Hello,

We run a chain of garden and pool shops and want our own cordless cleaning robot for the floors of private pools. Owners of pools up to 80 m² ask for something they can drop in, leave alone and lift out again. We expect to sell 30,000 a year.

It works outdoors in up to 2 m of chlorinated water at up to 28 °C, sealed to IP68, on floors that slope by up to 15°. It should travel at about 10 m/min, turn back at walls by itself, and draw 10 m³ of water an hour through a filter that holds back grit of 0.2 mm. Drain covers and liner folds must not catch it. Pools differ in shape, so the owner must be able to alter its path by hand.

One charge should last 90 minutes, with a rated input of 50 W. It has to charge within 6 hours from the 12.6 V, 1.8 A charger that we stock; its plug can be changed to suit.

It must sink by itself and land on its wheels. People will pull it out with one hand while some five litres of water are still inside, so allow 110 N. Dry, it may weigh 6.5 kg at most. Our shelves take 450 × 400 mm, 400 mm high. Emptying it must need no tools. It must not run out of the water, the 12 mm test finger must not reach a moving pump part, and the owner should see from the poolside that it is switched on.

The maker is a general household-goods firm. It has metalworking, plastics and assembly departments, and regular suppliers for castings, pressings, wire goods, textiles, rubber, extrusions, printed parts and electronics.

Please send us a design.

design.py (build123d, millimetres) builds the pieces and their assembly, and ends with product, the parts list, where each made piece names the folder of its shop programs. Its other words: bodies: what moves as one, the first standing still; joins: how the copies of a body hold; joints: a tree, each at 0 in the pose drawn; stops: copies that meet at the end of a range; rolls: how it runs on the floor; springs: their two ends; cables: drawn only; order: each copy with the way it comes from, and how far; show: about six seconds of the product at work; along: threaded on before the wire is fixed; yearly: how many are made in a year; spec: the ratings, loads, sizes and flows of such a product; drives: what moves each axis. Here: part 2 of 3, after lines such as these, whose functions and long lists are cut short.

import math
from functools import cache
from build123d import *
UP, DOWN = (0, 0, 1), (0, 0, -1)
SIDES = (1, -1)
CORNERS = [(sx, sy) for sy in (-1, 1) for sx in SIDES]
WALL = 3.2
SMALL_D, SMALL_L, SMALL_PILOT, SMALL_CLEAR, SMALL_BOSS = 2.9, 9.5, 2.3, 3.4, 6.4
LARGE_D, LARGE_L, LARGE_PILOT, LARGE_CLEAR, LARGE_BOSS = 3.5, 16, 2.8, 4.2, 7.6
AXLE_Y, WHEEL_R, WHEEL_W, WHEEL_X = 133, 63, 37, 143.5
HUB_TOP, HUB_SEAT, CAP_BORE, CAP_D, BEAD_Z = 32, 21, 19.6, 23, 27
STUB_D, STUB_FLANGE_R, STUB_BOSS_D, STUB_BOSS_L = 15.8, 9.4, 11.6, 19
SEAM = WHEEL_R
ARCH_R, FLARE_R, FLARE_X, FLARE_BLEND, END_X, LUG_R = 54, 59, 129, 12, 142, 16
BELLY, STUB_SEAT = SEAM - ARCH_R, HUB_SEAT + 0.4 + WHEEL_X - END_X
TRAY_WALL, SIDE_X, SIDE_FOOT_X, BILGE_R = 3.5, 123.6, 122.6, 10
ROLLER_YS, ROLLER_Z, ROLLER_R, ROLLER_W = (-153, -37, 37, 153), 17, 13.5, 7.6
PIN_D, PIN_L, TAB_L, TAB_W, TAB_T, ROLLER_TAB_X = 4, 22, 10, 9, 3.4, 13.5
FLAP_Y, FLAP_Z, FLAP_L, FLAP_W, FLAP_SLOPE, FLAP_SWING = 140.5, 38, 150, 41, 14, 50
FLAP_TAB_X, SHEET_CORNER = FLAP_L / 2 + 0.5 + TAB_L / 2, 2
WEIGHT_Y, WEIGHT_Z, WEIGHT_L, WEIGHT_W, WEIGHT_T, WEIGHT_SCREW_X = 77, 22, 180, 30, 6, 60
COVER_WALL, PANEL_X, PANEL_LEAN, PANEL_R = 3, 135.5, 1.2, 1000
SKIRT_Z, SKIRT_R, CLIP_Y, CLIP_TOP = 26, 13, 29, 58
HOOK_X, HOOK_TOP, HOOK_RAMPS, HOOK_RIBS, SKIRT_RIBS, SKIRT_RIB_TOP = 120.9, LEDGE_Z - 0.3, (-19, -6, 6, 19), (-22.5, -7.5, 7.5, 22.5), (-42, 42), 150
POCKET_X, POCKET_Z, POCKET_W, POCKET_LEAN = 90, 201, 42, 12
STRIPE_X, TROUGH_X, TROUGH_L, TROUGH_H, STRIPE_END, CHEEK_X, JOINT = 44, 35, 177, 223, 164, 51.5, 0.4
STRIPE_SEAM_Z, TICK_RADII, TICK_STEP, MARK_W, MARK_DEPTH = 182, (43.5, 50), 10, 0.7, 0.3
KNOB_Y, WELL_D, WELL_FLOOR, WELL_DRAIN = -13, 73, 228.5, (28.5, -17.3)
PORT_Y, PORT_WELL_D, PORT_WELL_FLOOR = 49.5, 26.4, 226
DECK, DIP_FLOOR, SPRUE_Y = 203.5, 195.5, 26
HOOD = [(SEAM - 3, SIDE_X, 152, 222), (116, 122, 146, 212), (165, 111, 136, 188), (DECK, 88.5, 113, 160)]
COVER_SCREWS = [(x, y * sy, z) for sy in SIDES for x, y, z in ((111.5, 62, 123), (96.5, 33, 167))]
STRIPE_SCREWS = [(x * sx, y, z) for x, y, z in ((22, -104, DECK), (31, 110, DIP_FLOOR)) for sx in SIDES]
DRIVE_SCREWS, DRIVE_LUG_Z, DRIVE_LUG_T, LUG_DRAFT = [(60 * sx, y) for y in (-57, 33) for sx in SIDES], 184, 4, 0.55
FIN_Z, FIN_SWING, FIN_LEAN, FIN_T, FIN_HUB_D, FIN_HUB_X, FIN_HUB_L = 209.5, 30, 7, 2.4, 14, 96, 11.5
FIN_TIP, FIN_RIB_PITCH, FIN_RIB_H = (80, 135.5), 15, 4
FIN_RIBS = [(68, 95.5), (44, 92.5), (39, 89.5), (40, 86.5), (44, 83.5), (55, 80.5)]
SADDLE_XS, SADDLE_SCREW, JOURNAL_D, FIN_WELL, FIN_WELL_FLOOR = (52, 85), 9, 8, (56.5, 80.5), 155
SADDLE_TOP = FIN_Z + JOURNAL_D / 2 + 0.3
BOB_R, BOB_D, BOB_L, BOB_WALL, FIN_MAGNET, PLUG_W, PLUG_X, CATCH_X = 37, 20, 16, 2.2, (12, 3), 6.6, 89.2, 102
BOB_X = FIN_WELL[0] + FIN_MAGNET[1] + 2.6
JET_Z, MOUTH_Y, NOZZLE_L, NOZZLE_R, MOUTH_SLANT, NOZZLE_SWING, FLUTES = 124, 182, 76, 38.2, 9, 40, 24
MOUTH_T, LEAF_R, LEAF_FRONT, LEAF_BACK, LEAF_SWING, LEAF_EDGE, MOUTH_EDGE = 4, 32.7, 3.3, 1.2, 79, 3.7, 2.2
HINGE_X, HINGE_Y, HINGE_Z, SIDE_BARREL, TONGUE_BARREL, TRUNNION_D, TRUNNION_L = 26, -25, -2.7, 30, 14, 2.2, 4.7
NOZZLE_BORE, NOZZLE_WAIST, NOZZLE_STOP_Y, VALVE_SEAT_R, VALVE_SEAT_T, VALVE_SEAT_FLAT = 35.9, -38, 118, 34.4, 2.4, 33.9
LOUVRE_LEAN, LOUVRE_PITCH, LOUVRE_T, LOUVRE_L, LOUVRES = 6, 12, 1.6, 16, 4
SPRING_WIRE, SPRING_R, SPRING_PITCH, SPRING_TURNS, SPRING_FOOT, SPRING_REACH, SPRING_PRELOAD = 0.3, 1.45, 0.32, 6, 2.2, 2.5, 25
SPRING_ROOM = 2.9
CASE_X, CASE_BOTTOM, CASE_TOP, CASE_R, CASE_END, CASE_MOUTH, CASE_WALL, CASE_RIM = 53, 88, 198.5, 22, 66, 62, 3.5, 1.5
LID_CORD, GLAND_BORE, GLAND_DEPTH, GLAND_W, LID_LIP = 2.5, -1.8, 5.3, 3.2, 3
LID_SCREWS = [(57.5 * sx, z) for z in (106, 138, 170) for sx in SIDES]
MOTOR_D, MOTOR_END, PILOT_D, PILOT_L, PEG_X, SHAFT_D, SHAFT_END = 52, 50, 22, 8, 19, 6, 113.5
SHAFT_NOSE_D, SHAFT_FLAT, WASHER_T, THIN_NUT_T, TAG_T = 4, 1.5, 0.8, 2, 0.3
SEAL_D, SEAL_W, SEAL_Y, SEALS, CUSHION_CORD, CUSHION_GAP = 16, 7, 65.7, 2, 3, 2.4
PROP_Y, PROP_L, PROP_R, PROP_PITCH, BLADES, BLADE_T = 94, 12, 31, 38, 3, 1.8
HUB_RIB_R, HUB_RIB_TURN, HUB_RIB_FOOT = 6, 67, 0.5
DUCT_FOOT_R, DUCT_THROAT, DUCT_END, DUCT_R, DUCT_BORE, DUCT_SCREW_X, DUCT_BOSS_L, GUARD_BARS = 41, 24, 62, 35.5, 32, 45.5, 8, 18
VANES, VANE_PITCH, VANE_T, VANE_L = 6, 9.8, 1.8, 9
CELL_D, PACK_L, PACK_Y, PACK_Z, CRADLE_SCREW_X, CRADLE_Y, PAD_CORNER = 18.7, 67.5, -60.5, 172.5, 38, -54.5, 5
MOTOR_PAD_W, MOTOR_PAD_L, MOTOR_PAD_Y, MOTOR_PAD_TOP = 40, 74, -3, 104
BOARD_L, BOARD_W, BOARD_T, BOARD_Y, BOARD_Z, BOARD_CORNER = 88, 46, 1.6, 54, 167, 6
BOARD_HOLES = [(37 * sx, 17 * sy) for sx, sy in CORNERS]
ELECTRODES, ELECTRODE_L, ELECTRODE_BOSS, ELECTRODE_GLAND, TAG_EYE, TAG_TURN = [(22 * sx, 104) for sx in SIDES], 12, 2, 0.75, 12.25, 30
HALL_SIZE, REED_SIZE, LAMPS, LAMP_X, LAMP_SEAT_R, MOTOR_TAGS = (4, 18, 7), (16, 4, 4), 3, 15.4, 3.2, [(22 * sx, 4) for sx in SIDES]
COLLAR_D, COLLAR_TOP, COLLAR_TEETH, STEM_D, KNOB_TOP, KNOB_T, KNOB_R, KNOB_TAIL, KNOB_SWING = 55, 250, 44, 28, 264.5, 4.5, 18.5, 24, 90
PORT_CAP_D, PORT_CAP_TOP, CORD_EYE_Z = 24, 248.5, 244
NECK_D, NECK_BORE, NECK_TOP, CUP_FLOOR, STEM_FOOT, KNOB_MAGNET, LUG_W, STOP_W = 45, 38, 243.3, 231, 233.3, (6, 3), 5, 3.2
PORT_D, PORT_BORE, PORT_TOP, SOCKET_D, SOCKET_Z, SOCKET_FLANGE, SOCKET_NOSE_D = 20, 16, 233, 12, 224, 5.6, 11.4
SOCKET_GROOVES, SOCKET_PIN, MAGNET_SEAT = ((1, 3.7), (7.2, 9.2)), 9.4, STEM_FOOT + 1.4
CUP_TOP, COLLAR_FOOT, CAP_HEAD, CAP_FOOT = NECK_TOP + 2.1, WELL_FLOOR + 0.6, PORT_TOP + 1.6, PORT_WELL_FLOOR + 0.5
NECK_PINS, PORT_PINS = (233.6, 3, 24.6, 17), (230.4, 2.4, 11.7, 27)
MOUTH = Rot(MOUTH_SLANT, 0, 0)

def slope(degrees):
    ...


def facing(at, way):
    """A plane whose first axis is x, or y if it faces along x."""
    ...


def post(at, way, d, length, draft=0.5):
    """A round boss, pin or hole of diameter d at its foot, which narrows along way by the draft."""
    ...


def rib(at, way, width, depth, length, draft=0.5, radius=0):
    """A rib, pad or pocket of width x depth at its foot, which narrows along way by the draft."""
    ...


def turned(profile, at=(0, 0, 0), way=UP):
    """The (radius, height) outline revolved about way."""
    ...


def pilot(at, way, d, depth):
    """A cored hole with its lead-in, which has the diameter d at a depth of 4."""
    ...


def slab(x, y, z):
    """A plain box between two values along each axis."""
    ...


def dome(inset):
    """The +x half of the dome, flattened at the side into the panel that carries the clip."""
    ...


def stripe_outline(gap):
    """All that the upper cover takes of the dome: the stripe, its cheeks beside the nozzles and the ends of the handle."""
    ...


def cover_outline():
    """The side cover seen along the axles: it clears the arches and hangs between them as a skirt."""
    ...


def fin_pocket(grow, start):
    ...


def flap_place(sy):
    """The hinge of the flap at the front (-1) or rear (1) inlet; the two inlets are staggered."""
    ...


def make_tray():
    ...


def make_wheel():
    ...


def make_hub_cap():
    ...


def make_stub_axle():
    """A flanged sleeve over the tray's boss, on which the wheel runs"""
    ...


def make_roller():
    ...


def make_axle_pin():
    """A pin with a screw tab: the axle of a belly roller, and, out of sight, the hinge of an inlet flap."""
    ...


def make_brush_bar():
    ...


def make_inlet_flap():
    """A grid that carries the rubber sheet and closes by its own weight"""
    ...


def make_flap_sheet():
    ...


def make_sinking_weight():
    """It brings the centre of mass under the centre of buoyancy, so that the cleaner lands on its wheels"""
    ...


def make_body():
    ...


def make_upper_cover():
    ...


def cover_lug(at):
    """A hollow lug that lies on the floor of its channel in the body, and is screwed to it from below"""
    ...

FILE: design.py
def side_cover(with_pocket):
    with BuildPart() as room:
        add(dome(COVER_WALL))
        solid = [cover_lug(at) for at in COVER_SCREWS]
        if with_pocket:
            solid.append(fin_pocket(COVER_WALL, POCKET_X + 2.6))
        # The clip's hook reaches 2.3 under the ledge of the tray, with 0.3 of room at its tip, and four ramps lead it there. Its top rises by only 3 degrees, so that the full tray cannot wedge it out when wet
        with BuildPart(mode=Mode.PRIVATE) as hook:
            add(rib((HOOK_X, 0, HOOK_TOP - 0.8), (1, 0, 0), 48, 2.4, 16, -0.5))
            add([rib((HOOK_X, y, HOOK_TOP - 6.8), (1, 0, 0), 1.6, 12, 16, -0.5) for y in HOOK_RAMPS])
            split(bisect_by=Plane((HOOK_X, 0, HOOK_TOP - 0.8), z_dir=(1, 0, 0.7)), keep=Keep.TOP)
            split(bisect_by=Plane((HOOK_X, 0, HOOK_TOP), z_dir=(-slope(3), 0, 1)), keep=Keep.BOTTOM)
        add([*solid, hook.part], mode=Mode.SUBTRACT)
        # Ribs keep the skirt from swinging out while the tray hangs on it, full of water
        with BuildPart(mode=Mode.SUBTRACT):
            for y, foot in [(y, HOOK_TOP - 0.8) for y in HOOK_RIBS] + [(y, CLIP_TOP) for y in SKIRT_RIBS]:
                add(rib((110, y, (foot + SKIRT_RIB_TOP) / 2), (1, 0, 0), 1.35, SKIRT_RIB_TOP - foot, 25, -0.5))
            with BuildSketch(Plane.XZ):
                Polygon((0, 0), (SIDE_X + 1.2, 0), *[(x + 1.2, z) for z, x, _, _ in HOOD], (0, DECK), align=None)
            extrude(amount=50, both=True, mode=Mode.SUBTRACT)

    with BuildPart() as cover:
        add(dome(0))
        add(cover_outline(), mode=Mode.INTERSECT)
        add(stripe_outline(JOINT), mode=Mode.SUBTRACT)
        add(room.part, mode=Mode.SUBTRACT)
        cut = [rib((PANEL_X - 10, sy * CLIP_Y, CLIP_TOP - 20), (1, 0, 0), 2, 40, 12, -1, 0.9) for sy in SIDES]
        add(cut + [fin_pocket(0, POCKET_X)] * with_pocket, mode=Mode.SUBTRACT)
    return cover.part


def make_fin_side_cover():
    return side_cover(True)


def make_plain_side_cover():
    with BuildPart() as cover:
        add(side_cover(False))
        mirror(about=Plane.YZ, mode=Mode.REPLACE)
    return cover.part


# ---------------------------------------------------------------- fin

def make_fin():
    """A ribbed vane that the water tilts while the cleaner travels. Its origin lies on the pivot, in the middle of the cleaner."""
    outer = FIN_HUB_X + FIN_HUB_L - 0.5
    with BuildPart() as fin:
        with BuildSketch(Plane.XZ):
            with BuildLine():
                Polyline((FIN_HUB_X + 0.5, 4), (outer, 4), FIN_TIP)
                Spline(FIN_TIP, (66, 135.5), (52, 131), (40, 118), (35, 95), tangents=((-1, 0.1), (0, -1)))
                FilletPolyline((35, 95), (35, 67.5), (92.5, 22.5), (FIN_HUB_X + 0.5, 4), radius=12)
            make_face()
        extrude(amount=FIN_T / 2, both=True)
        with BuildSketch(Plane.XZ):
            Polygon((outer - 2.4, 4), (outer + 0.2, 4), (FIN_TIP[0] + 0.6, FIN_TIP[1] - 1.5), (FIN_TIP[0] - 1.8, FIN_TIP[1] - 1.5), align=None)
        extrude(amount=3, both=True, taper=3)
        with BuildSketch(Plane.XZ):
            for k, (x0, x1) in enumerate(FIN_RIBS):
                with Locations(((x0 + x1) / 2, 48.5 + k * FIN_RIB_PITCH)):
                    SlotOverall(x1 - x0, 2.4)
        extrude(amount=FIN_T / 2 + FIN_RIB_H, both=True, taper=4)
        add(post((FIN_HUB_X, 0, 0), (1, 0, 0), FIN_HUB_D, FIN_HUB_L, 0))
        add(post((CATCH_X, 0, 0), (1, 0, 0), 10.5, FIN_HUB_L, -1), mode=Mode.SUBTRACT)
        add(rib((FIN_HUB_X - 1, 0, 0), (1, 0, 0), PLUG_W + 0.2, PLUG_W + 0.2, FIN_HUB_L, 0), mode=Mode.SUBTRACT)
    return fin.part


def make_fin_base():
    """The fin's shaft, with a pendulum for the counterweight and the magnet, and a forked plug"""
    inner, outer, web = SADDLE_XS[0] + 3.6, SADDLE_XS[1] - 3.6, FIN_WELL[0] + 1
    with BuildPart() as base:
        r = JOURNAL_D / 2
        add(turned([(0, SADDLE_XS[0] - 3.5), (r - 0.5, SADDLE_XS[0] - 3.5), (r - 0.04, SADDLE_XS[0] - 3), (r + 0.03, inner), (5.4, inner), (5.5, web), (5.3, outer), (r, outer), (r, PLUG_X + 0.8), (0, PLUG_X + 0.8)], way=(1, 0, 0)))
        add(rib((web, 0, -BOB_R / 2), (1, 0, 0), 9, BOB_R, 4.2, 1))
        add(rib((web, 0, -BOB_R / 2 + 4), (1, 0, 0), 2.4, BOB_R - 14, 19, 0.5))
        add(post((web, 0, -BOB_R), (1, 0, 0), BOB_D + 2 * BOB_WALL + 0.4, BOB_X - web + BOB_L, 0.7))
        add(post((BOB_X, 0, -BOB_R), (1, 0, 0), BOB_D, BOB_L + 1, 0), mode=Mode.SUBTRACT)
        add(post((web, 0, -BOB_R), (1, 0, 0), *FIN_MAGNET, 0), mode=Mode.SUBTRACT)
        with BuildSketch():
            half, collar, barb = PLUG_W / 2, FIN_HUB_X - 0.15, CATCH_X + 0.15
            side = [(PLUG_X, half), (collar - 2, half), (collar - 1.2, half + 0.7), (collar, half + 0.7), (collar, half), (barb, half), (barb, half + 0.6), (barb + 0.5, half + 0.6), (barb + 3.2, half - 0.5)]
            Polygon(*[(x, -y) for x, y in side], *reversed(side), align=None)
        extrude(amount=PLUG_W / 2, both=True)
        with BuildSketch(Plane.XZ):  # the nose tapers on all four sides
            Polygon((barb + 0.5, half), (barb + 3.5, half - 1), (barb + 3.5, half), align=None)
            mirror(about=Plane.XZ)
        extrude(amount=PLUG_W, both=True, mode=Mode.SUBTRACT)
        add(rib((PLUG_X + 1.4, 0, 0), (1, 0, 0), 1.8, 12, 20, -0.5), mode=Mode.SUBTRACT)
        add(post((SADDLE_XS[0] - 3.5, 0, 0), (1, 0, 0), 4.6, 38), mode=Mode.SUBTRACT)
    return base.part


def make_counterweight():
    """It stands the fin upright when the cleaner stops"""
    with BuildPart() as weight:
        Cylinder(BOB_D / 2, BOB_L, align=(Align.CENTER, Align.CENTER, Align.MIN))
    return weight.part


def make_bearing_cap():
    with BuildPart() as cap:
        with BuildSketch():
            SlotCenterToCenter(2 * SADDLE_SCREW, 6.8, rotation=90)
        extrude(amount=3, taper=2)
        with GridLocations(0, 2 * SADDLE_SCREW, 1, 2):
            Cylinder(SMALL_CLEAR / 2, 8, mode=Mode.SUBTRACT)
    return cap.part


# ---------------------------------------------------------------- nozzles

def tongue_outline(grow, foot):
    with BuildSketch() as outline:
        with BuildLine():
            spread = 12.5 + grow + (HINGE_Y + LEAF_EDGE - foot) * 0.33
            Polyline((-7.6 - grow, -7), (-spread, foot), (spread, foot), (7.6 + grow, -7))
            ThreePointArc((7.6 + grow, -7), (0, -1.2 + grow), (-7.6 - grow, -7))
        make_face()
    return outline.sketch


def hinge_places():
    """The hinges of the right leaf, the left leaf and the tongue in the mouth: x points outboard, y along the pin."""
    return [(Pos(HINGE_X, 0, 0), SIDE_BARREL), (Pos(-HINGE_X, 0, 0) * Rot(0, 0, 180), SIDE_BARREL), (Pos(0, HINGE_Y, 0) * Rot(0, 0, -90), TONGUE_BARREL)]


def leaf(outline, hinge):
    place, length = hinge_places()[hinge]
    with BuildPart() as barrel:
        with BuildSketch(Plane.XZ):
            with BuildLine():
                Polyline((LEAF_BACK, 0), (0.6, 1.9), (-2.1, LEAF_FRONT), (-4.5, LEAF_FRONT), (-4.5, -LEAF_BACK), (0, -LEAF_BACK))
                RadiusArc((0, -LEAF_BACK), (LEAF_BACK, 0), -LEAF_BACK)
            make_face()
        extrude(amount=length / 2, both=True)
        Cylinder(TRUNNION_D / 2, length + 2 * TRUNNION_L, rotation=(90, 0, 0))
    with BuildPart() as plate:
        with BuildSketch(Plane.XY.offset(-LEAF_BACK)):
            add(outline)
        extrude(amount=LEAF_BACK + LEAF_FRONT)
        chamfer(plate.faces().sort_by(Axis.Z)[-1].edges(), 0.5)
        with BuildSketch(Plane.XY.offset(-LEAF_BACK)):  # cored out from behind
            add(outline)
            offset(amount=-1.8)
        extrude(amount=2.4, mode=Mode.SUBTRACT)
        add(place * barrel.part)
    return plate.part


def make_right_leaf():
    with BuildSketch() as outline:
        Circle(LEAF_R)
        with Locations((0.3, 0)):
            Rectangle(HINGE_X - LEAF_EDGE - 0.3, 80, align=(Align.MIN, Align.CENTER), mode=Mode.INTERSECT)
        add(tongue_outline(0.6, -40), mode=Mode.SUBTRACT)
        fillet(outline.vertices(), 0.6)
    return leaf(outline.sketch, 0)


def make_left_leaf():
    with BuildPart() as plate:
        add(make_right_leaf())
        mirror(about=Plane.YZ, mode=Mode.REPLACE)
    return plate.part


def make_bottom_leaf():
    return leaf(tongue_outline(0, HINGE_Y + LEAF_EDGE), 2)


def spring_path():
    """In the axes of a leaf's hinge: the tip of the fixed leg, the place where the other leg leaves the coil, its tip, and the angle that the wire is wound through."""
    tip = Vector(SPRING_WIRE / 2 - LEAF_EDGE, 0, SPRING_REACH)
    part_turn = 270 - math.degrees(math.atan2(tip.Z, tip.X) + math.acos(SPRING_R / tip.length))
    wound = 360 * SPRING_TURNS + part_turn
    return Vector(SPRING_FOOT, -SPRING_PITCH * wound / 360, -SPRING_R), Vector(0, 0, -SPRING_R).rotate(Axis.Y, part_turn), tip, wound


def make_leaf_spring():
    """It shuts a leaf with 0.6 N mm, and the jet opens the leaf against 2.4 N mm."""
    foot, knee, tip, _ = spring_path()
    with BuildPart() as spring:
        with BuildSketch(), Locations((SPRING_R, foot.Y / 2)):
            SlotCenterToCenter(-foot.Y, SPRING_WIRE + 0.02, rotation=90)
        revolve(axis=Axis.Y)
        add([post(foot, (-1, 0, 0), SPRING_WIRE, SPRING_FOOT, 0), post(tip, tuple((knee - tip).normalized()), SPRING_WIRE, (knee - tip).length, 0)])
    return spring.part


def spring_pockets(grow):
    """Room for the three springs, each on the pin at one end of its hinge."""
    with BuildSketch() as pockets:
        for place, length in hinge_places():
            with Locations(place * Pos(0, -(length + SPRING_ROOM) / 2)):
                Rectangle(2 * SPRING_FOOT + 1 + grow, SPRING_ROOM + grow)
    return pockets.sketch


def nozzle_slot():
    """The slot in which the head of the stop screw runs"""
    with BuildPart() as slot:
        with BuildSketch(Plane.XY.offset(NOZZLE_STOP_Y - MOUTH_Y)):
            ends = [Vector(s * 2.8, -r).rotate(Axis.Z, s * NOZZLE_SWING) for s, r in ((1, 34), (-1, 34), (-1, 80), (1, 80))]
            Polygon(*ends, align=None)
        extrude(amount=2.95, both=True)
    return slot.part


def make_nozzle():
    """Its origin is the middle of the slanted mouth, and z is the way of the jet."""
    step = DUCT_END + CASE_END + 0.3 - MOUTH_Y
    with BuildPart() as room:
        add(turned([(0, -NOZZLE_L), (NOZZLE_BORE + 0.7, -NOZZLE_L), (NOZZLE_BORE + 0.08, 1.5 - NOZZLE_L), (NOZZLE_BORE - 0.15, step), (NOZZLE_BORE - 0.7, step), (NOZZLE_BORE - 1.45, 8), (0, 8)]))
        split(bisect_by=Plane(MOUTH * Pos(0, 0, -MOUTH_T)), keep=Keep.BOTTOM)
        add(rib((0, NOZZLE_BORE - 0.5, 3), DOWN, 2.4, 4.6, 14), mode=Mode.SUBTRACT)  # keys the valve seat

    with BuildPart() as nozzle:
        add([post((0, 0, NOZZLE_WAIST), UP, 2 * NOZZLE_R, 8 - NOZZLE_WAIST, 0.75), post((0, 0, NOZZLE_WAIST), DOWN, 2 * NOZZLE_R, NOZZLE_L + NOZZLE_WAIST)])
        split(bisect_by=Plane(MOUTH), keep=Keep.BOTTOM)
        fillet(nozzle.faces().filter_by(GeomType.PLANE).sort_by(Axis.Z)[-1].edges(), 1)
        with PolarLocations(NOZZLE_R + 9, FLUTES, start_angle=180 / FLUTES):
            add(post((0, 0, -34), (-slope(0.75), 0, 1), 19.4, 44, 0), mode=Mode.SUBTRACT)
        add(rib((0, NOZZLE_R + 0.5, -34), (0, -slope(0.75), 1), MARK_W, 2, 44, -0.5), mode=Mode.SUBTRACT)  # the index that is set against the ticks
        add([room.part, nozzle_slot()], mode=Mode.SUBTRACT)
        with BuildSketch(Plane((0, 0.42, -MOUTH_T / 2))) as opening:
            Circle(LEAF_R + 0.8)
            Rectangle(2 * (HINGE_X - MOUTH_EDGE), 80, mode=Mode.INTERSECT)
            lip = HINGE_Y + MOUTH_EDGE + 0.2
            Polygon((-12.4, lip), (12.4, lip), (17.8, -39), (-17.8, -39), align=None, mode=Mode.SUBTRACT)
            for place, length in hinge_places():
                with Locations(place):
                    Rectangle(5.8, length + 1.8)
        for way in SIDES:
            extrude(opening.sketch, amount=8 * way, taper=0.7 * way, mode=Mode.SUBTRACT)
        with BuildSketch(Plane(MOUTH * Pos(0, 0.2, HINGE_Z + TRUNNION_D / 2 + 0.2))):  # seats of the leaves' pins
            for place, length in hinge_places():
                with Locations(place):
                    Rectangle(TRUNNION_D + 0.4, length + 2 * TRUNNION_L + 0.8)
        extrude(amount=4, dir=DOWN, mode=Mode.SUBTRACT)
        with BuildSketch(Plane(MOUTH * Pos(0, 0.2, HINGE_Z + SPRING_R + 0.35))):
            add(spring_pockets(0.3))
        extrude(amount=4, dir=DOWN, mode=Mode.SUBTRACT)
    return nozzle.part


def make_valve_seat():
    """It is solvent-cemented behind the mouth, where it shuts the leaves' pins in and the leaves close on it. z runs along its louvres, which bend
    the jet 15 degrees off the nozzle's axis: enough to slew the cleaner when the nozzle is turned, and too little to lift its tail"""
    face, deep = Plane(Rot(-LOUVRE_LEAN, 0, 0)), VALVE_SEAT_T / math.cos(math.radians(LOUVRE_LEAN))
    sill, half = HINGE_Y + LEAF_EDGE + 1.5, HINGE_X - LEAF_EDGE - 1.5
    with BuildPart() as seat:
        with BuildSketch(face):
            with Locations((0, -1)):
                Circle(VALVE_SEAT_R)
            with Locations((VALVE_SEAT_FLAT, 0)):  # a flat keeps the gate's scar off the nozzle's bore
                Rectangle(2, 20, align=(Align.MIN, Align.CENTER), mode=Mode.SUBTRACT)
            with BuildSketch(mode=Mode.SUBTRACT) as ports:
                Circle(LEAF_R - 2.4)
                with Locations((0, sill)):
                    Rectangle(2 * half, LEAF_R - 4 - sill, align=(Align.CENTER, Align.MIN), mode=Mode.INTERSECT)
                Rectangle(2.6, 80, mode=Mode.SUBTRACT)
                fillet(ports.vertices().group_by(Axis.Y)[-1], 1.5)
            with Locations((0, VALVE_SEAT_R + 0.6)):
                Rectangle(2.9, 6.4, mode=Mode.SUBTRACT)
        extrude(amount=deep, dir=DOWN)
        with BuildPart():
            first = (face.location * Pos(0, sill - LOUVRE_T / 2 + 0.2)).position.Y
            for y in (first + k * LOUVRE_PITCH for k in range(LOUVRES)):
                add(rib((0, y, 1 - y * slope(LOUVRE_LEAN)), DOWN, 2 * half + 1.6, LOUVRE_T, LOUVRE_L, 0.6))
            add(rib((0, first + (LOUVRES - 1) * LOUVRE_PITCH / 2, 8), DOWN, 2.2, (LOUVRES - 1) * LOUVRE_PITCH + 0.6, 30, 0.6))
            split(bisect_by=face, keep=Keep.BOTTOM)
            split(bisect_by=face.offset(2 - LOUVRE_L), keep=Keep.TOP)
        with BuildSketch(face.offset(HINGE_Z + MOUTH_T - SPRING_R - SPRING_WIRE / 2)):
            add(spring_pockets(0.2))
        extrude(amount=1, dir=UP, mode=Mode.SUBTRACT)
    return seat.part


# ---------------------------------------------------------------- sealed drive

CASE_Z = (CASE_BOTTOM + CASE_TOP) / 2
AHEAD, ASTERN = (0, -1, 0), (0, 1, 0)


def case_block(grow, y, way, length, draft):
    return rib((0, y, CASE_Z), way, 2 * (CASE_X + grow), CASE_TOP - CASE_BOTTOM + 2 * grow, length, draft, CASE_R + grow)


def motor_seat(sy, gap):
    """The ribbed ring on an end wall that takes the motor's pilot. Six crush ribs in its bore centre the pilot with no play, so that the shaft runs true in the seals."""
    wall, r = CASE_END - CASE_WALL + 1, PILOT_D / 2
    length, grip = wall - MOTOR_END - gap, wall - (MOTOR_END + PILOT_L - 0.5)
    with BuildPart() as seat:
        add(turned([(r + 0.14, 0), (13.9, 0), (13.7, length), (r + 0.8, length), (r + 0.27, length - 0.6)]))
        with PolarLocations(r + 0.7 - grip * slope(0.6), 6):
            add(post((0, 0, 0), UP, 1.4, length - 1.5, 0.6))
        with PolarLocations(18, 4, start_angle=45):
            add(rib((0, 0, 0), UP, 10, 2.2, length - 3))
    return [facing((0, sy * wall, JET_Z), (0, -sy, 0)).location * seat.part]


def shaft_exit(sy):
    """What stands on the outside of an end wall, and what is cored out of it: the duct's two bosses, and the seat of two lip seals with grease between them."""
    way, deep = (0, sy, 0), SEALS * SEAL_W
    solid = [post((0, sy * CASE_END, JET_Z), way, SEAL_D + 7, SEAL_Y + deep + 0.5 - CASE_END, 1), *[post((sx * DUCT_SCREW_X, sy * CASE_END, JET_Z), way, SMALL_BOSS + 0.1, DUCT_BOSS_L) for sx in SIDES]]
    cut = [turned([(0, -6), (SHAFT_D / 2 + 0.9, -6), (SHAFT_D / 2 + 1, 0), (SEAL_D / 2 - 0.18, 0), (SEAL_D / 2 - 0.06, deep - 0.5), (SEAL_D / 2 + 0.5, deep + 1), (0, deep + 1)], (0, sy * SEAL_Y, JET_Z), way)]
    return solid, cut + [pilot((sx * DUCT_SCREW_X, sy * (CASE_END + DUCT_BOSS_L), JET_Z), (0, -sy, 0), SMALL_PILOT, 8.5) for sx in SIDES]


def lug_plane():
    """The underside of the four lugs, with its draft."""
    return Plane((0, 0, DRIVE_LUG_Z), z_dir=(0, slope(LUG_DRAFT), 1))


def make_drive_housing():
    with BuildPart() as room:
        add(case_block(-CASE_WALL, CASE_MOUTH, AHEAD, CASE_MOUTH + CASE_END - CASE_WALL, 1))
        fillet(room.faces().sort_by(Axis.Y)[0].edges(), 1.5)
        add([case_block(GLAND_BORE, CASE_MOUTH, AHEAD, GLAND_DEPTH, 0.6), case_block(GLAND_BORE + 0.55, CASE_MOUTH, AHEAD, 2, 20)])  # the bore of the lid's O-ring, and its lead-in
        solid = motor_seat(-1, 0)
        for sx in SIDES:
            solid += [post((sx * PEG_X, -MOTOR_END - 0.2, JET_Z), AHEAD, 5, 14, -0.5), post((sx * PEG_X, -MOTOR_END + 3.5, JET_Z), AHEAD, 3.75, 4, -1)]
            solid.append(post((sx * CRADLE_SCREW_X, CRADLE_Y, PACK_Z), AHEAD, SMALL_BOSS, 9, -0.5))
        add(solid, mode=Mode.SUBTRACT)

    with BuildPart() as case:
        add(case_block(0, CASE_MOUTH, AHEAD, CASE_MOUTH + CASE_END, 1))
        fillet(case.faces().sort_by(Axis.Y)[0].edges(), 1.8)
        solid, cut = shaft_exit(-1)
        cut += [pilot((sx * CRADLE_SCREW_X, CRADLE_Y, PACK_Z), AHEAD, SMALL_PILOT, 8) for sx in SIDES]
        for x, z in LID_SCREWS:
            solid += [post((x, CASE_MOUTH, z), AHEAD, LARGE_BOSS + 0.2, 16), rib((math.copysign(CASE_X, x), CASE_MOUTH, z), AHEAD, 5, 3.4, 16)]
            cut.append(pilot((x, CASE_MOUTH, z), AHEAD, LARGE_PILOT, 13.5))
        for x, y in DRIVE_SCREWS:
            inward = -math.copysign(1, x)
            solid.append(split(rib((x + inward * 5, y, DRIVE_LUG_Z - 1), UP, 22, 15, DRIVE_LUG_T + 1, 2, 3), lug_plane(), mode=Mode.PRIVATE))
            with BuildPart(mode=Mode.PRIVATE) as gussets:
                add([rib((x + inward * 8, y + s * 6, DRIVE_LUG_Z + 1), UP, 22, 2.2, 12) for s in SIDES])
                split(bisect_by=Plane((x - inward * 2.5, y, DRIVE_LUG_Z + DRIVE_LUG_T), z_dir=(-inward * 0.3, 0, 1)), keep=Keep.BOTTOM)
            solid.append(gussets.part)
            cut.append(post((x, y, DRIVE_LUG_Z - 1), UP, LARGE_CLEAR, DRIVE_LUG_T + 1, -0.6))
        foot = CASE_TOP - 4
        solid.append(turned([(0, foot), (NECK_D / 2 + 0.45, foot), (NECK_D / 2, NECK_TOP - 0.6), (NECK_D / 2 - 0.6, NECK_TOP), (0, NECK_TOP)], (0, KNOB_Y, 0)))
        solid.append(post((0, PORT_Y, PORT_TOP), DOWN, PORT_D, PORT_TOP - foot, -0.5))
        solid += [post((-reach, y, z), (1, 0, 0), d, 2 * reach, 0) for y, (z, d, reach, _) in ((KNOB_Y, NECK_PINS), (PORT_Y, PORT_PINS))]
        add(solid)
        add(room.part, mode=Mode.SUBTRACT)
        with BuildPart(mode=Mode.PRIVATE) as neck:
            r = NECK_BORE / 2
            add(turned([(0, foot - 3), (r - 0.45, foot - 3), (r, NECK_TOP - 3), (r + 1.38, NECK_TOP - 3), (r + 1.41, NECK_TOP - 0.3), (r + 1.7, NECK_TOP), (0, NECK_TOP)], (0, KNOB_Y, 0)))
            add(rib((0, KNOB_Y + r, CUP_FLOOR + 4), DOWN, 2, 4.3, 50, -0.5), mode=Mode.SUBTRACT)  # keys the switch cup
        r = SOCKET_D / 2 + 0.1
        cut += [neck.part, turned([(0, foot - 3), (r - 0.1, foot - 3), (r + 0.25, SOCKET_Z), (PORT_BORE / 2, SOCKET_Z), (PORT_BORE / 2 + 0.08, PORT_TOP - 0.8), (PORT_BORE / 2 + 0.5, PORT_TOP), (0, PORT_TOP)], (0, PORT_Y, 0))]
        add(cut, mode=Mode.SUBTRACT)
    return case.part


def board_screws():
    return [(x, BOARD_Z + y) for x, y in BOARD_HOLES]


def make_drive_lid():
    thick = CASE_END - CASE_MOUTH
    with BuildPart() as lid:
        add(case_block(CASE_RIM, CASE_MOUTH, ASTERN, thick, 1))
        with BuildPart() as spigot:  # a shoulder behind the O-ring keeps it out of the joint
            add(case_block(-CASE_WALL - 0.15, CASE_MOUTH, AHEAD, GLAND_DEPTH + 2, 0.6))
            chamfer(spigot.faces().sort_by(Axis.Y)[0].edges(), 0.6)
            add(case_block(GLAND_BORE - 0.15, CASE_MOUTH, AHEAD, GLAND_DEPTH - GLAND_W, 1))
            add(case_block(-CASE_WALL - 2.4, CASE_MOUTH, AHEAD, GLAND_DEPTH + 3, -1), mode=Mode.SUBTRACT)
        with BuildPart():  # above and below, where there is no screw, a lip keeps the O-ring from spreading the housing's mouth
            add(case_block(CASE_RIM, CASE_MOUTH, AHEAD, LID_LIP, 1))
            add([case_block(0.08, CASE_MOUTH, AHEAD, LID_LIP, -1), case_block(0.7, CASE_MOUTH - LID_LIP, ASTERN, 1.2, 30)], mode=Mode.SUBTRACT)
            add(rib((0, CASE_MOUTH, CASE_Z), AHEAD, 2 * CASE_X - 16, 2 * CASE_Z, LID_LIP, 3), mode=Mode.INTERSECT)
            add([rib((0, CASE_MOUTH, z), AHEAD, 12, 5, LID_LIP, -3) for z in (CASE_TOP + 2, CASE_BOTTOM - 2)], mode=Mode.SUBTRACT)  # clear of the port's neck and the housing's gate
        solid, cut = shaft_exit(1)
        solid += motor_seat(1, CUSHION_GAP)
        for x, z in LID_SCREWS:
            solid.append(rib((x - math.copysign(2, x), CASE_MOUTH, z), ASTERN, 12.6, 8.6, thick, 1, 4))
            cut.append(post((x, CASE_MOUTH, z), ASTERN, LARGE_CLEAR, thick, -0.6))
        for x, z in board_screws():
            solid.append(post((x, BOARD_Y, z), ASTERN, SMALL_BOSS, CASE_MOUTH - BOARD_Y, -0.5))
            cut.append(pilot((x, BOARD_Y, z), ASTERN, SMALL_PILOT, 9.2))
        for x, z in ELECTRODES:
            solid.append(post((x, CASE_MOUTH, z), AHEAD, 8.4, ELECTRODE_BOSS, 3))
            cut += [post((x, CASE_END, z), AHEAD, 4.3, thick + ELECTRODE_BOSS, 0.6), post((x, CASE_END, z), AHEAD, 6.55, ELECTRODE_GLAND, 1)]
        add(solid)
        add(cut, mode=Mode.SUBTRACT)
    return lid.part

def make_duct():
    """The propeller's shroud. Its foot is a barred guard through which the water comes in, and its nose carries the nozzle."""
    stop = NOZZLE_STOP_Y - CASE_END
    with BuildPart() as duct:
        with BuildSketch(Plane.XZ):
            Polygon((DUCT_FOOT_R - 2.7, 0), (DUCT_FOOT_R + 0.1, 0), (DUCT_FOOT_R, 3), (DUCT_FOOT_R - 2.8, 3), align=None)
            Polygon((DUCT_R + 0.3, DUCT_THROAT), (DUCT_R - 0.04, DUCT_END - 2.7), (DUCT_R - 1.97, DUCT_END - 2.7), (DUCT_R - 1.97, DUCT_END - 0.4), (DUCT_R - 2.3, DUCT_END),
                    (DUCT_BORE + 0.12, DUCT_END), (DUCT_BORE, stop), (DUCT_BORE + 0.3, DUCT_THROAT + 3), (DUCT_BORE + 1, DUCT_THROAT), align=None)
        revolve(axis=Axis.Z)
        with BuildPart():
            with PolarLocations(DUCT_FOOT_R - 3, GUARD_BARS):
                add(rib((0, 0, 0), UP, 14, 3.1, DUCT_THROAT + 10, 0.6))
            add(turned([(DUCT_FOOT_R - 2.8, 3), (DUCT_FOOT_R, 3), (DUCT_R + 2.8, DUCT_THROAT + 2), (DUCT_R - 1, DUCT_THROAT + 9), (DUCT_R - 1, DUCT_THROAT + 1), (DUCT_R + 0.3, DUCT_THROAT)]), mode=Mode.INTERSECT)
        with BuildPart():  # vanes take the swirl out of the jet, and keep fingers from the propeller
            with GridLocations(VANE_PITCH, 0, VANES, 1):
                add(rib((0, 0, stop), UP, VANE_T, 2 * DUCT_R, VANE_L, 1))
            add(post((0, 0, stop), UP, 2 * DUCT_BORE + 1.6, VANE_L, 0), mode=Mode.INTERSECT)
        for sx in SIDES:
            add(post((sx * DUCT_SCREW_X, 0, 0), UP, 11.2, DUCT_BOSS_L + 2.5, 1))
            add([pilot((sx * DUCT_SCREW_X, 0, 0), UP, SMALL_BOSS + 0.35, DUCT_BOSS_L), post((sx * DUCT_SCREW_X, 0, 0), UP, SMALL_CLEAR, 12, 0)], mode=Mode.SUBTRACT)
        add(post((0, -DUCT_BORE - 1, stop), ASTERN, SMALL_BOSS, 8.5, 0))
        add([pilot((0, 0.2 - DUCT_R, stop), ASTERN, SMALL_PILOT, 11.5), post((0, 0.2 - DUCT_R, stop), AHEAD, 6.2, 2, 0)], mode=Mode.SUBTRACT)
    return duct.part


def helix_place(turn):
    """The radial plane of a right-handed blade at that angle."""
    return Plane(Rot(0, 0, turn) * Pos(0, 0, PROP_L / 2 + PROP_PITCH * turn / 360) * Plane.XZ.location)


def make_propeller():
    """It sits on the flat of the shaft's nose, and the nut clamps it between two washers against the shaft's shoulder."""
    with BuildPart() as blade:
        for turn, reach, full in ((-32, 0.8, 0.5), (-18, 1.03, 0.9), (0, 1.06, 1), (18, 1.03, 0.9), (32, 0.8, 0.5)):
            with BuildSketch(helix_place(turn)):
                root, tip = full * BLADE_T, full * BLADE_T * 0.5
                Polygon((4.5, -root), (reach * PROP_R, -tip), (reach * PROP_R, tip), (4.5, root), align=None)
        loft()
        add(post((0, 0, 0), UP, 2 * PROP_R, PROP_L, 0), mode=Mode.INTERSECT)
    with BuildPart() as propeller:
        add(turned([(0, 0), (5.6, 0), (5.8, PROP_L / 2), (5.6, PROP_L), (0, PROP_L)]))
        with PolarLocations(0, BLADES):
            add(blade.part)
        with PolarLocations(0, BLADES, HUB_RIB_TURN):  # one of these ribs takes the gate, clear of the washer; the others balance it
            add(rib((HUB_RIB_R - 1, 0, HUB_RIB_FOOT), UP, 4.6, 2.4, PROP_L - HUB_RIB_FOOT, 0.5, 1))
        with BuildSketch(Plane.XY.offset(PROP_L / 2)):
            Circle(SHAFT_NOSE_D / 2 + 0.04)
            with Locations((0, SHAFT_FLAT + 0.04)):
                Rectangle(8, 4, align=(Align.CENTER, Align.MIN), mode=Mode.SUBTRACT)
        extrude(amount=PROP_L / 2, both=True, taper=-0.55, mode=Mode.SUBTRACT)
    return propeller.part


def cradle_block(grow, start):
    return rib((0, start, PACK_Z), AHEAD, 3 * CELL_D + 0.1 + 2 * grow, 2 * CELL_D + 0.1 + 2 * grow, start - CRADLE_Y, -0.5, CELL_D / 2 + grow)


def cradle_top():
    """The cradle is open above this plane, where it wraps the upper cells and the switch's leads pass over them."""
    return Plane((0, PACK_Y + PACK_L, PACK_Z + CELL_D - 7), z_dir=(0, slope(3), 1))


def make_battery_cradle():
    floor = PACK_Y + PACK_L
    with BuildPart() as cradle:
        add(cradle_block(2.1, floor + 2.2))
        add(rib((0, CRADLE_Y, PACK_Z), ASTERN, 2 * CRADLE_SCREW_X + 8, 12, 2.5, 1, 3))
        add(cradle_block(0, floor), mode=Mode.SUBTRACT)
        split(bisect_by=cradle_top(), keep=Keep.BOTTOM)
        add(rib((0, floor, PACK_Z), ASTERN, 30, 16, 3, -1, 4), mode=Mode.SUBTRACT)  # the pack's leads come out here
        add([post((sx * CRADLE_SCREW_X, CRADLE_Y, PACK_Z), ASTERN, SMALL_CLEAR, 3, 0) for sx in SIDES], mode=Mode.SUBTRACT)
    return cradle.part


def make_battery_pad():
    with BuildPart() as pad:
        with BuildSketch():
            RectangleRounded(48, 30, PAD_CORNER)
        extrude(amount=3)
    return pad.part


def make_control_board():
    with BuildPart() as board:
        with BuildSketch() as outline:
            Rectangle(BOARD_L, BOARD_W)
            chamfer(outline.vertices(), BOARD_CORNER)
            with Locations(*BOARD_HOLES):
                Circle(1.6, mode=Mode.SUBTRACT)
        extrude(amount=BOARD_T)
    return board.part


# ---------------------------------------------------------------- switch knob and charging cap

def make_switch_cup():
    """A clear plug, cemented in the housing's neck over its O-ring. The knob turns in it, and the reed switch and the lamps sit under it in the dry"""
    r, bore, under = NECK_BORE / 2 - 0.2, STEM_D / 2 + 0.25, CUP_FLOOR - 2
    with BuildPart() as cup:
        with BuildSketch(Plane.XZ):
            Polygon((0, under), (16.4, under), (16.6, NECK_TOP - 6.5), (r - 0.5, NECK_TOP - 5.5), (r - 0.03, NECK_TOP - 4.5), (r + 0.02, NECK_TOP), (22, NECK_TOP), (21.9, CUP_TOP), (17.8, CUP_TOP), (17.7, NECK_TOP - 0.1),
                    (bore + 1.8, NECK_TOP - 0.1), (bore + 1.42, NECK_TOP - 0.6), (bore + 1.39, NECK_TOP - 3.1), (bore, NECK_TOP - 3.1), (bore - 0.1, CUP_FLOOR), (0, CUP_FLOOR), align=None)
        revolve(axis=Axis.Z)
        add([rib((s * 2.5, 17, under + 0.5), UP, 2.2, 2.2, 9.3, -0.5) for s in SIDES])
        for turn, side in ((0, 1), (KNOB_SWING, -1)):
            add(Rot(0, 0, turn) * rib((side * (LUG_W + STOP_W + 0.04) / 2, 12, CUP_FLOOR), UP, STOP_W, 5, 2, 0))
        add([rib((s * (REED_SIZE[1] / 2 + 0.8), 0, under), DOWN, 1.4, 10, 3) for s in SIDES])
        lamp_seat = turned([(1.53, 0), (LAMP_SEAT_R, 0), (LAMP_SEAT_R - 0.1, 4.5), (1.6, 4.5)], (LAMP_X, 0, under), DOWN)
        with BuildPart(mode=Mode.PRIVATE) as guide:  # each lamp has a clear lens, and a half-round rib leads its beam past the black knob to the flange, whose top is frosted
            add(post((LAMP_X, 0, under), UP, 2 * LAMP_SEAT_R, NECK_TOP - 4 - under, -0.6))
            split(bisect_by=Plane.YZ.offset(LAMP_X), keep=Keep.TOP)
        with PolarLocations(0, LAMPS):
            add([lamp_seat, guide.part])
    return cup.part


def make_knob():
    """Its lug runs between the cup's two stops. Its magnet stands on edge over the reed switch: across it when off (under 0.3 mT along the reed), along it when on (5 mT)."""
    r, top = STEM_D / 2, KNOB_TOP - KNOB_T
    with BuildPart() as knob:
        with BuildSketch(Plane.XZ):
            Polygon((0, STEM_FOOT), (r - 0.7, STEM_FOOT), (r - 0.1, STEM_FOOT + 1), (r, NECK_TOP), (17, NECK_TOP), (16.9, CUP_TOP - 0.2), (r, CUP_TOP - 0.2), (r - 0.2, top), (r - 2.1, top), (r - 2.35, top - 0.4),
                    (r - 2.4, top - 5), (r - 2.7, STEM_FOOT + 2.2), (0, STEM_FOOT + 2.2), align=None)
        revolve(axis=Axis.Z)
        add(rib((0, 11.2, STEM_FOOT), DOWN, LUG_W, 3.6, 2, 0))
        add(rib((0, 0, STEM_FOOT + 2), UP, KNOB_MAGNET[1] + 3.4, KNOB_MAGNET[0] + 3.4, 4.6, 1))
        add(rib((0, 0, MAGNET_SEAT), UP, KNOB_MAGNET[1] + 0.2, KNOB_MAGNET[0] + 0.2, 6, -0.6), mode=Mode.SUBTRACT)
        add(rib((0, -r + 2.4, top), DOWN, 3.3, 2, 4.5, 0.6), mode=Mode.SUBTRACT)  # keys the cap
    return knob.part


def make_knob_cap():
    with BuildPart() as cap:
        with BuildSketch():
            with BuildLine():
                tail = 5
                lean = math.asin((KNOB_R - tail) / KNOB_TAIL)
                c, s = math.cos(lean), math.sin(lean)
                big = ThreePointArc((-KNOB_R * c, KNOB_R * s), (0, -KNOB_R), (KNOB_R * c, KNOB_R * s))
                small = ThreePointArc((tail * c, KNOB_TAIL + tail * s), (0, KNOB_TAIL + tail), (-tail * c, KNOB_TAIL + tail * s))
                Line(big @ 1, small @ 0)
                Line(small @ 1, big @ 0)
            make_face()
        extrude(amount=KNOB_T, taper=2)
        fillet(cap.faces().sort_by(Axis.Z)[-1].edges(), 0.8)
        r = STEM_D / 2 - 2.45
        add(turned([(0, 0), (r + 0.05, 0), (r, -3.4), (r - 0.5, -4), (0, -4)]))
        add(rib((0, -r, 0), DOWN, 2.8, 1.6, 4))
        add([post((0, 0, -4), UP, 2 * r - 3.4, 6, 1), post((0, KNOB_TAIL, 0), UP, 3, KNOB_T, -1)], mode=Mode.SUBTRACT)
    return cap.part


def bayonet_slots(pins, foot):
    """Two J-shaped slots. Each pin has 0.3 of play over a solid floor, and clicks past the nose of a long spring finger above it"""
    z, d, reach, turn = pins
    r, entry = d / 2, -(reach - 1) * math.sin(math.radians(turn))
    floor, roof, root, tip, end = z - r - 0.3, z + r + 0.1, entry - r - 0.9, -0.4 * r, r + 0.05
    with BuildPart() as slot:
        with BuildSketch(Plane.YZ.offset(0.69 * reach)):
            Polygon((root, foot - 1), (entry + r + 0.4, foot - 1), (entry + r + 0.4, floor), (end, floor), (end, roof + r + 1), (root, roof + r + 1), (root, roof + r),
                    (tip, roof + r), (tip, roof), (0.05 - r, floor + 0.89 * d), (-2.4 * r, roof), (root, roof), align=None)
        extrude(amount=50)
    return [slot.part, Rot(0, 0, 180) * slot.part]


def make_collar():
    """A toothed ring that locks on the neck. It holds the knob in, and the lamps show through the slots in its lip."""
    r, lip = COLLAR_D / 2 - 1.2, CUP_TOP + 2.1
    with BuildPart() as collar:
        with BuildSketch(Plane.XZ):
            Polygon((NECK_D / 2 + 0.9, COLLAR_FOOT), (r + 0.3, COLLAR_FOOT), (r, COLLAR_TOP - 0.8), (r - 0.8, COLLAR_TOP), (20.4, COLLAR_TOP), (20, lip), (STEM_D / 2 + 0.4, lip), (STEM_D / 2 + 0.4, CUP_TOP),
                    (NECK_D / 2 + 0.2, CUP_TOP), (NECK_D / 2 + 0.38, COLLAR_FOOT + 0.6), align=None)
        revolve(axis=Axis.Z)
        with PolarLocations(r + 0.3, COLLAR_TEETH):
            add(rib((0, 0, COLLAR_FOOT), UP, 2.2, 2.3, COLLAR_TOP - COLLAR_FOOT - 1.2))
        with PolarLocations(18, LAMPS):
            add(rib((0, 0, CUP_TOP), UP, 2.6, 7, 2.5, 0, 1.2), mode=Mode.SUBTRACT)
        add(bayonet_slots(NECK_PINS, COLLAR_FOOT), mode=Mode.SUBTRACT)
    return collar.part


def make_charging_cap():
    """Its sleeve slides over the O-ring in the groove of the socket's nose, down to the flange, and a bayonet keeps it there."""
    head, r, skirt, guide, bore, tip = CAP_HEAD, PORT_CAP_D / 2, PORT_D / 2 + 0.25, PORT_BORE / 2 - 0.15, SOCKET_NOSE_D / 2 + 0.1, SOCKET_Z + SOCKET_FLANGE
    with BuildPart() as cap:
        add(turned([(0, head + 2.8), (r - 1, head + 2.6), (r, head + 1.6), (r + 0.1, CAP_FOOT), (skirt + 0.4, CAP_FOOT), (skirt + 0.08, CAP_FOOT + 0.4), (skirt, head), (guide, head), (guide - 0.05, tip + 0.4),
                    (guide - 0.4, tip), (bore + 0.45, tip), (bore + 0.02, tip + 1.1), (bore - 0.02, head), (0, head)]))
        with BuildPart():
            add(rib((0, 0, head + 1), UP, 4.2, PORT_CAP_D - 1, PORT_CAP_TOP - head, 1.5))
            add(post((-4, 0, PORT_CAP_TOP - PORT_CAP_D / 2), (1, 0, 0), PORT_CAP_D, 8, 0), mode=Mode.INTERSECT)
        add([post((-4, 0, CORD_EYE_Z), (1, 0, 0), 2.6, 8, 0), *bayonet_slots(PORT_PINS, CAP_FOOT)], mode=Mode.SUBTRACT)
    return cap.part


# ---------------------------------------------------------------- bought pieces

def make_screw(d, length):
    head = 1.9 * d
    with BuildPart() as screw:
        add(turned([(0, -length), (0.1 * d, -length), (d / 2, 0.8 * d - length), (d / 2, 0), (head / 2, 0), (head / 2, 0.48 * d), (0.63 * d, 0.83 * d), (0, 0.83 * d)]))
        add([rib((0, 0, 0.83 * d), DOWN, a * d, b * d, 0.45 * d, 0) for a, b in ((1, 0.24), (0.24, 1))], mode=Mode.SUBTRACT)
    return screw.part


def make_lock_nut():
    with BuildPart() as nut:
        with BuildSketch():
            RegularPolygon(3.5, 6, major_radius=False)
        extrude(amount=3.2)
        add(post((0, 0, 3.2), UP, 6.6, 1.8, 15))
        Cylinder(2, 12, mode=Mode.SUBTRACT)
    return nut.part


def make_thin_nut():
    with BuildPart() as nut:
        with BuildSketch():
            RegularPolygon(3.5, 6, major_radius=False)
            Circle(2, mode=Mode.SUBTRACT)
        extrude(amount=THIN_NUT_T)
    return nut.part


def make_washer():
    with BuildPart() as washer:
        add(turned([(2.15, 0), (4.5, 0), (4.5, WASHER_T), (2.15, WASHER_T)]))
    return washer.part


def make_electrode():
    """A pan-head screw through the lid: its head is in the water, and shuts an O-ring in."""
    with BuildPart() as screw:
        add(turned([(0, -ELECTRODE_L), (1.55, -ELECTRODE_L), (2, 0.5 - ELECTRODE_L), (2, 0), (4, 0), (4, 1.4), (2.45, 3.1), (0, 3.1)]))
        add([rib((0, 0, 3.1), DOWN, a, b, 1.8, 0) for a, b in ((4, 1), (1, 4))], mode=Mode.SUBTRACT)
    return screw.part


def make_solder_tag():
    with BuildPart() as tag:
        with BuildSketch():
            Circle(3.5)
            SlotCenterPoint((TAG_EYE / 2, 0), (TAG_EYE, 0), 3.5)
            Circle(2.15, mode=Mode.SUBTRACT)
            with Locations((TAG_EYE, 0)):
                Circle(0.8, mode=Mode.SUBTRACT)
        extrude(amount=TAG_T)
    return tag.part


def make_o_ring(bore, cord):
    with BuildPart() as o_ring:
        Torus((bore + cord) / 2, cord / 2)
    return o_ring.part


def make_lid_seal():
    grow = (GLAND_BORE - CASE_WALL - 0.2) / 2
    with BuildPart() as seal:
        with BuildSketch(mode=Mode.PRIVATE) as line:
            RectangleRounded(2 * (CASE_X + grow), CASE_TOP - CASE_BOTTOM + 2 * grow, CASE_R + grow)
        path = line.wires()[0]
        with BuildSketch(Plane(path @ 0, z_dir=path % 0)):
            Circle(LID_CORD / 2)
        sweep(path=path)
    return seal.part


def make_disc(d, length):
    with BuildPart() as disc:
        Cylinder(d / 2, length, align=(Align.CENTER, Align.CENTER, Align.MIN))
        chamfer(disc.edges().filter_by(GeomType.CIRCLE), 0.2)
    return disc.part


def make_sensor(size):
    with BuildPart() as sensor:
        Box(*size, align=(Align.CENTER, Align.CENTER, Align.MIN))
    return sensor.part


def make_lamp():
    with BuildPart() as lamp:
        add(turned([(0, 0), (1.9, 0), (1.9, 1), (1.5, 1), (1.5, 5.16), (0, 5.16)]))
        fillet(lamp.edges().sort_by(Axis.Z)[-1], 1.4)
        add([rib((s * 1.25, 0, 0), DOWN, 0.5, 0.5, 4, 0) for s in SIDES])
    return lamp.part


def make_shaft_seal():
    r, h, w = SHAFT_D / 2, (SEAL_D - SHAFT_D) / 2, SEAL_W
    case = [(0.93, 0), (1, 0.1), (1, 0.9), (0.93, 1), (0.76, 1), (0.72, 0.95), (0.72, 0.28)]
    lip = [(0.3, 0.28), (0.25, 0.42), (0.3, 0.56), (0.3, 0.76), (0.36, 0.8), (0.36, 0.88), (0.3, 0.95), (0.23, 0.95), (0, 0.76), (0, 0.7), (0.205, 0.28), (0.22, 0)]
    with BuildPart() as seal:
        with BuildSketch(Plane.XZ):
            Polygon(*[(r + a * h, b * w) for a, b in case], *[(r + a * w, b * w) for a, b in lip], align=None)
            with Locations((r + 0.34 * w, 0.66 * w)):
                Circle(0.07 * w)  # garter spring
        revolve(axis=Axis.Z)
    return seal.part


def make_motor_stator():
    with BuildPart() as stator:
        half = [(MOTOR_D / 2, MOTOR_END - 1), (MOTOR_D / 2 - 1, MOTOR_END), (PILOT_D / 2, MOTOR_END), (PILOT_D / 2, MOTOR_END + PILOT_L - 0.5), (PILOT_D / 2 - 0.5, MOTOR_END + PILOT_L), (3.5, MOTOR_END + PILOT_L),
                (3.5, MOTOR_END + 6), (8, MOTOR_END + 6), (8, MOTOR_END - 7), (23.5, MOTOR_END - 7), (23.5, 32), (17.5, 32)]
        add(turned(half + [(r, -z) for r, z in reversed(half)]))
        add([post((sx * PEG_X, 0, MOTOR_END), DOWN, 4, 5, 0) for sx in SIDES], mode=Mode.SUBTRACT)
        add([rib((x, y, -MOTOR_END), DOWN, 4.8, 0.8, 4, 0) for x, y in MOTOR_TAGS])
    return stator.part


def make_motor_rotor():
    shoulder, r, nose = PROP_Y - WASHER_T, SHAFT_D / 2, SHAFT_NOSE_D / 2
    with BuildPart() as rotor:
        half = [(4.2, MOTOR_END + 0.9), (r, MOTOR_END + 0.9), (r, shoulder - 1), (r - 0.3, shoulder), (nose, shoulder), (nose, SHAFT_END - 0.4), (nose - 0.4, SHAFT_END), (0, SHAFT_END)]
        add(turned([(r, -z) for r, z in reversed(half)] + [(4.2, -41), (9, -41), (9, -31), (15, -31), (17, -26), (17, 26), (15, 34), (4.2, 34)] + half))
        add([slab((-4, 4), (SHAFT_FLAT, 4), (s * shoulder, s * SHAFT_END)) for s in SIDES], mode=Mode.SUBTRACT)
    return rotor.part


def make_motor_bearing():
    with BuildPart() as bearing:
        bore = SHAFT_D / 2 + 0.04
        add(turned([(bore, 0), (4.25, 0), (4.25, 0.4), (6.6, 0.4), (6.6, 0), (8, 0), (8, 5), (6.6, 5), (6.6, 4.6), (4.25, 4.6), (4.25, 5), (bore, 5)]))
    return bearing.part


def make_motor_pad():
    """It leads the motor's heat to the housing's floor, on which it lies; the motor squeezes it by 0.3. Low-siloxane grade only, for the sake of the motor's brushes."""
    with BuildPart() as pad:
        add(rib((0, MOTOR_PAD_Y, CASE_BOTTOM), UP, MOTOR_PAD_W, MOTOR_PAD_L, MOTOR_PAD_TOP - CASE_BOTTOM, 1))
        split(bisect_by=Plane((0, CASE_MOUTH, CASE_BOTTOM + CASE_WALL), z_dir=(0, slope(1), 1)), keep=Keep.TOP)
        add(post((0, -60, JET_Z), ASTERN, MOTOR_D - 0.6, 120, 0), mode=Mode.SUBTRACT)
    return pad.part


def make_battery_pack():
    with BuildPart() as pack:
        with BuildSketch():
            with GridLocations(CELL_D, CELL_D, 3, 2):
                Circle(CELL_D / 2)
            Rectangle(2 * CELL_D, CELL_D + 7)
            Rectangle(2 * CELL_D + 7, CELL_D)
        extrude(amount=PACK_L)
        add(rib((0, 0, 0), DOWN, 26, 12, 3, 0, 2))  # protection board
    return pack.part


def make_charging_socket():
    """One O-ring's groove lies in the rim of its flange, and one in its nose."""
    r, nose, top = PORT_BORE / 2 - 0.1, SOCKET_NOSE_D / 2, CAP_HEAD - 0.5 - SOCKET_Z
    (a, b), (c, d) = SOCKET_GROOVES
    with BuildPart() as socket:
        add(turned([(0, -6.4), (SOCKET_D / 2, -6.4), (SOCKET_D / 2, 0), (r, 0), (r, a), (r - 1.4, a), (r - 1.4, b), (r, b), (r, SOCKET_FLANGE), (nose, SOCKET_FLANGE),
                    (nose, c), (nose - 1.1, c), (nose - 1.1, d), (nose, d), (nose, top - 0.3), (nose - 0.3, top), (3.5, top), (3.5, 2.6), (0, 2.6)]))
        add([post((s * 2, 0, -SOCKET_PIN), UP, 1.2, SOCKET_PIN + top - 2, 0) for s in SIDES])
    return socket.part


# ---------------------------------------------------------------- assembly

def seated(at, way):
    """The place of a screw whose head bears at that point and looks along way."""
    return facing(at, way).location


def jet_place(sy, y):
    """On the pump's axis, y from the middle toward the front (-1) or the rear (1); z looks outward and y up."""
    return Rot(0, 0, 90 + 90 * sy) * facing((0, -y, JET_Z), AHEAD).location


def axis_of(place, way=UP):
    return {"at": [round(v, 3) for v in place.position], "axis": [round(v, 5) for v in (place * Pos(*way)).position - place.position]}


def names(piece, *numbers):
    return [f"{piece}-{n}" for n in numbers]


ENDS = (-1, 1)
WHEEL_AT = [facing((sx * WHEEL_X, sy * AXLE_Y, SEAM), (sx, 0, 0)).location for sx, sy in CORNERS]
WHEEL_TURNS = (0, 0, 54, 0)
LEAVES_AT = [jet_place(sy, MOUTH_Y) * MOUTH * Pos(0, 0, HINGE_Z) for sy in ENDS]
SPRINGS_AT = [mouth * place * Pos(0, -length / 2 - SPRING_WIRE, 0) for mouth in LEAVES_AT for place, length in hinge_places()]
FLAP_AT = [flap_place(sy) * Rot(-FLAP_SLOPE, 0, 0) for sy in ENDS]
FLAP_PINS = [flap_place(sy) * Rot(0, 0, turn) * Pos(FLAP_TAB_X, 0, 0) for sy in ENDS for turn in (0, 180)]
ROLLER_PINS = [Pos(ROLLER_TAB_X, y, ROLLER_Z) for y in ROLLER_YS]
FIN_AT, KNOB_AT, PORT_AT = Pos(0, KNOB_Y, FIN_Z) * Rot(FIN_LEAN, 0, 0), Pos(0, KNOB_Y, 0), Pos(0, PORT_Y, 0)
BOARD_AT = facing((0, BOARD_Y, BOARD_Z), AHEAD).location
TAGS_AT = [seated((x, CASE_MOUTH - ELECTRODE_BOSS - THIN_NUT_T, z), AHEAD) * Rot(0, 0, 90 - math.copysign(TAG_TURN, x)) for x, z in ELECTRODES]
HALL_X = CASE_X - CASE_WALL - (CASE_MOUTH - KNOB_Y) * slope(1)

SMALL_SCREWS = {
    "roller": [pin * Rot(180, 0, 0) * Pos(0, 0, TAB_T / 2) for pin in ROLLER_PINS],
    "flap": [pin * Pos(0, 0, TAB_T / 2) for pin in FLAP_PINS],
    "cradle": [seated((sx * CRADLE_SCREW_X, CRADLE_Y + 2.5, PACK_Z), ASTERN) for sx in SIDES],
    "board": [seated((x, BOARD_Y - BOARD_T, z), AHEAD) for x, z in board_screws()],
    "duct": [jet_place(sy, CASE_END + DUCT_BOSS_L + 2.5) * Pos(sx * DUCT_SCREW_X, 0, 0) for sy in ENDS for sx in SIDES],
    "stop": [seated((0, sy * NOZZLE_STOP_Y, JET_Z - DUCT_R + 0.2), DOWN) for sy in ENDS],
    "saddle": [seated((x, KNOB_Y + s * SADDLE_SCREW, SADDLE_TOP + 3), UP) for x in SADDLE_XS for s in SIDES],
}
LARGE_SCREWS = {
    "axle": [place * Pos(0, 0, END_X - WHEEL_X + STUB_BOSS_L + 2.5) for place in WHEEL_AT],
    "weight": [seated((sx * WEIGHT_SCREW_X, sy * WEIGHT_Y, WEIGHT_Z + WEIGHT_T), UP) for sx, sy in CORNERS],
    "lid": [seated((x, CASE_END, z), ASTERN) for x, z in LID_SCREWS],
    "stripe": [seated((x, y, z - WALL), DOWN) for x, y, z in STRIPE_SCREWS],
    "cover": [seated((sx * x, y, z - WALL), DOWN) for sx in SIDES for x, y, z in COVER_SCREWS],
    "drive": [seated((x, y, DRIVE_LUG_Z - (y + 2) * slope(LUG_DRAFT)), DOWN) for x, y in DRIVE_SCREWS],
}


def lamp_place(k):
    """The lamps stand round the knob. From the first to the last, the way round leaves out the key of the switch cup."""
    return KNOB_AT * Rot(0, 0, -360 * k / LAMPS) * Pos(LAMP_X, 0, CUP_FLOOR - 7.5)


def screws(use):
    """The names of the screws that serve that use."""
    piece, uses = ("Small screw", SMALL_SCREWS) if use in SMALL_SCREWS else ("Large screw", LARGE_SCREWS)
    served = [name for name, places in uses.items() for _ in places]
    return [f"{piece}-{k + 1}" for k, name in enumerate(served) if name == use]


if __name__ == "__main__":
    wheel, hub_cap, stub_axle, roller, axle_pin = make_wheel(), make_hub_cap(), make_stub_axle(), make_roller(), make_axle_pin()
    flap, flap_sheet, weight, bearing_cap = make_inlet_flap(), make_flap_sheet(), make_sinking_weight(), make_bearing_cap()
    nozzle, valve_seat, right_leaf, left_leaf, bottom_leaf = make_nozzle(), make_valve_seat(), make_right_leaf(), make_left_leaf(), make_bottom_leaf()
    duct, propeller, lock_nut, shaft_seal, motor_bearing = make_duct(), make_propeller(), make_lock_nut(), make_shaft_seal(), make_motor_bearing()
    small_screw, large_screw = make_screw(SMALL_D, SMALL_L), make_screw(LARGE_D, LARGE_L)
    nozzle_ring, leaf_spring, washer = make_o_ring(67, 2.5), make_leaf_spring(), make_washer()
    electrode, electrode_ring, thin_nut, solder_tag, lamp = make_electrode(), make_o_ring(4, 1), make_thin_nut(), make_solder_tag(), make_lamp()
    home = Location()
    assembly = Compound(children=[
        home * make_tray(),  # Tray-1
        home * make_body(),  # Main body-1
        home * make_upper_cover(),  # Upper cover-1
        home * make_fin_side_cover(),  # Fin side cover-1
        home * make_plain_side_cover(),  # Plain side cover-1
        *[place * Rot(0, 0, turn) * wheel for place, turn in zip(WHEEL_AT, WHEEL_TURNS)],  # Wheel
        *[place * Pos(0, 0, HUB_TOP) * hub_cap for place in WHEEL_AT],  # Hub cap
        *[place * Pos(0, 0, END_X - WHEEL_X) * stub_axle for place in WHEEL_AT],  # Stub axle
        *[facing((0, y, ROLLER_Z), (1, 0, 0)).location * roller for y in ROLLER_YS],  # Belly roller
        *[place * axle_pin for place in ROLLER_PINS + FLAP_PINS],  # Axle pin
        Pos(0, 0, BELLY) * make_brush_bar(),  # Brush bar-1
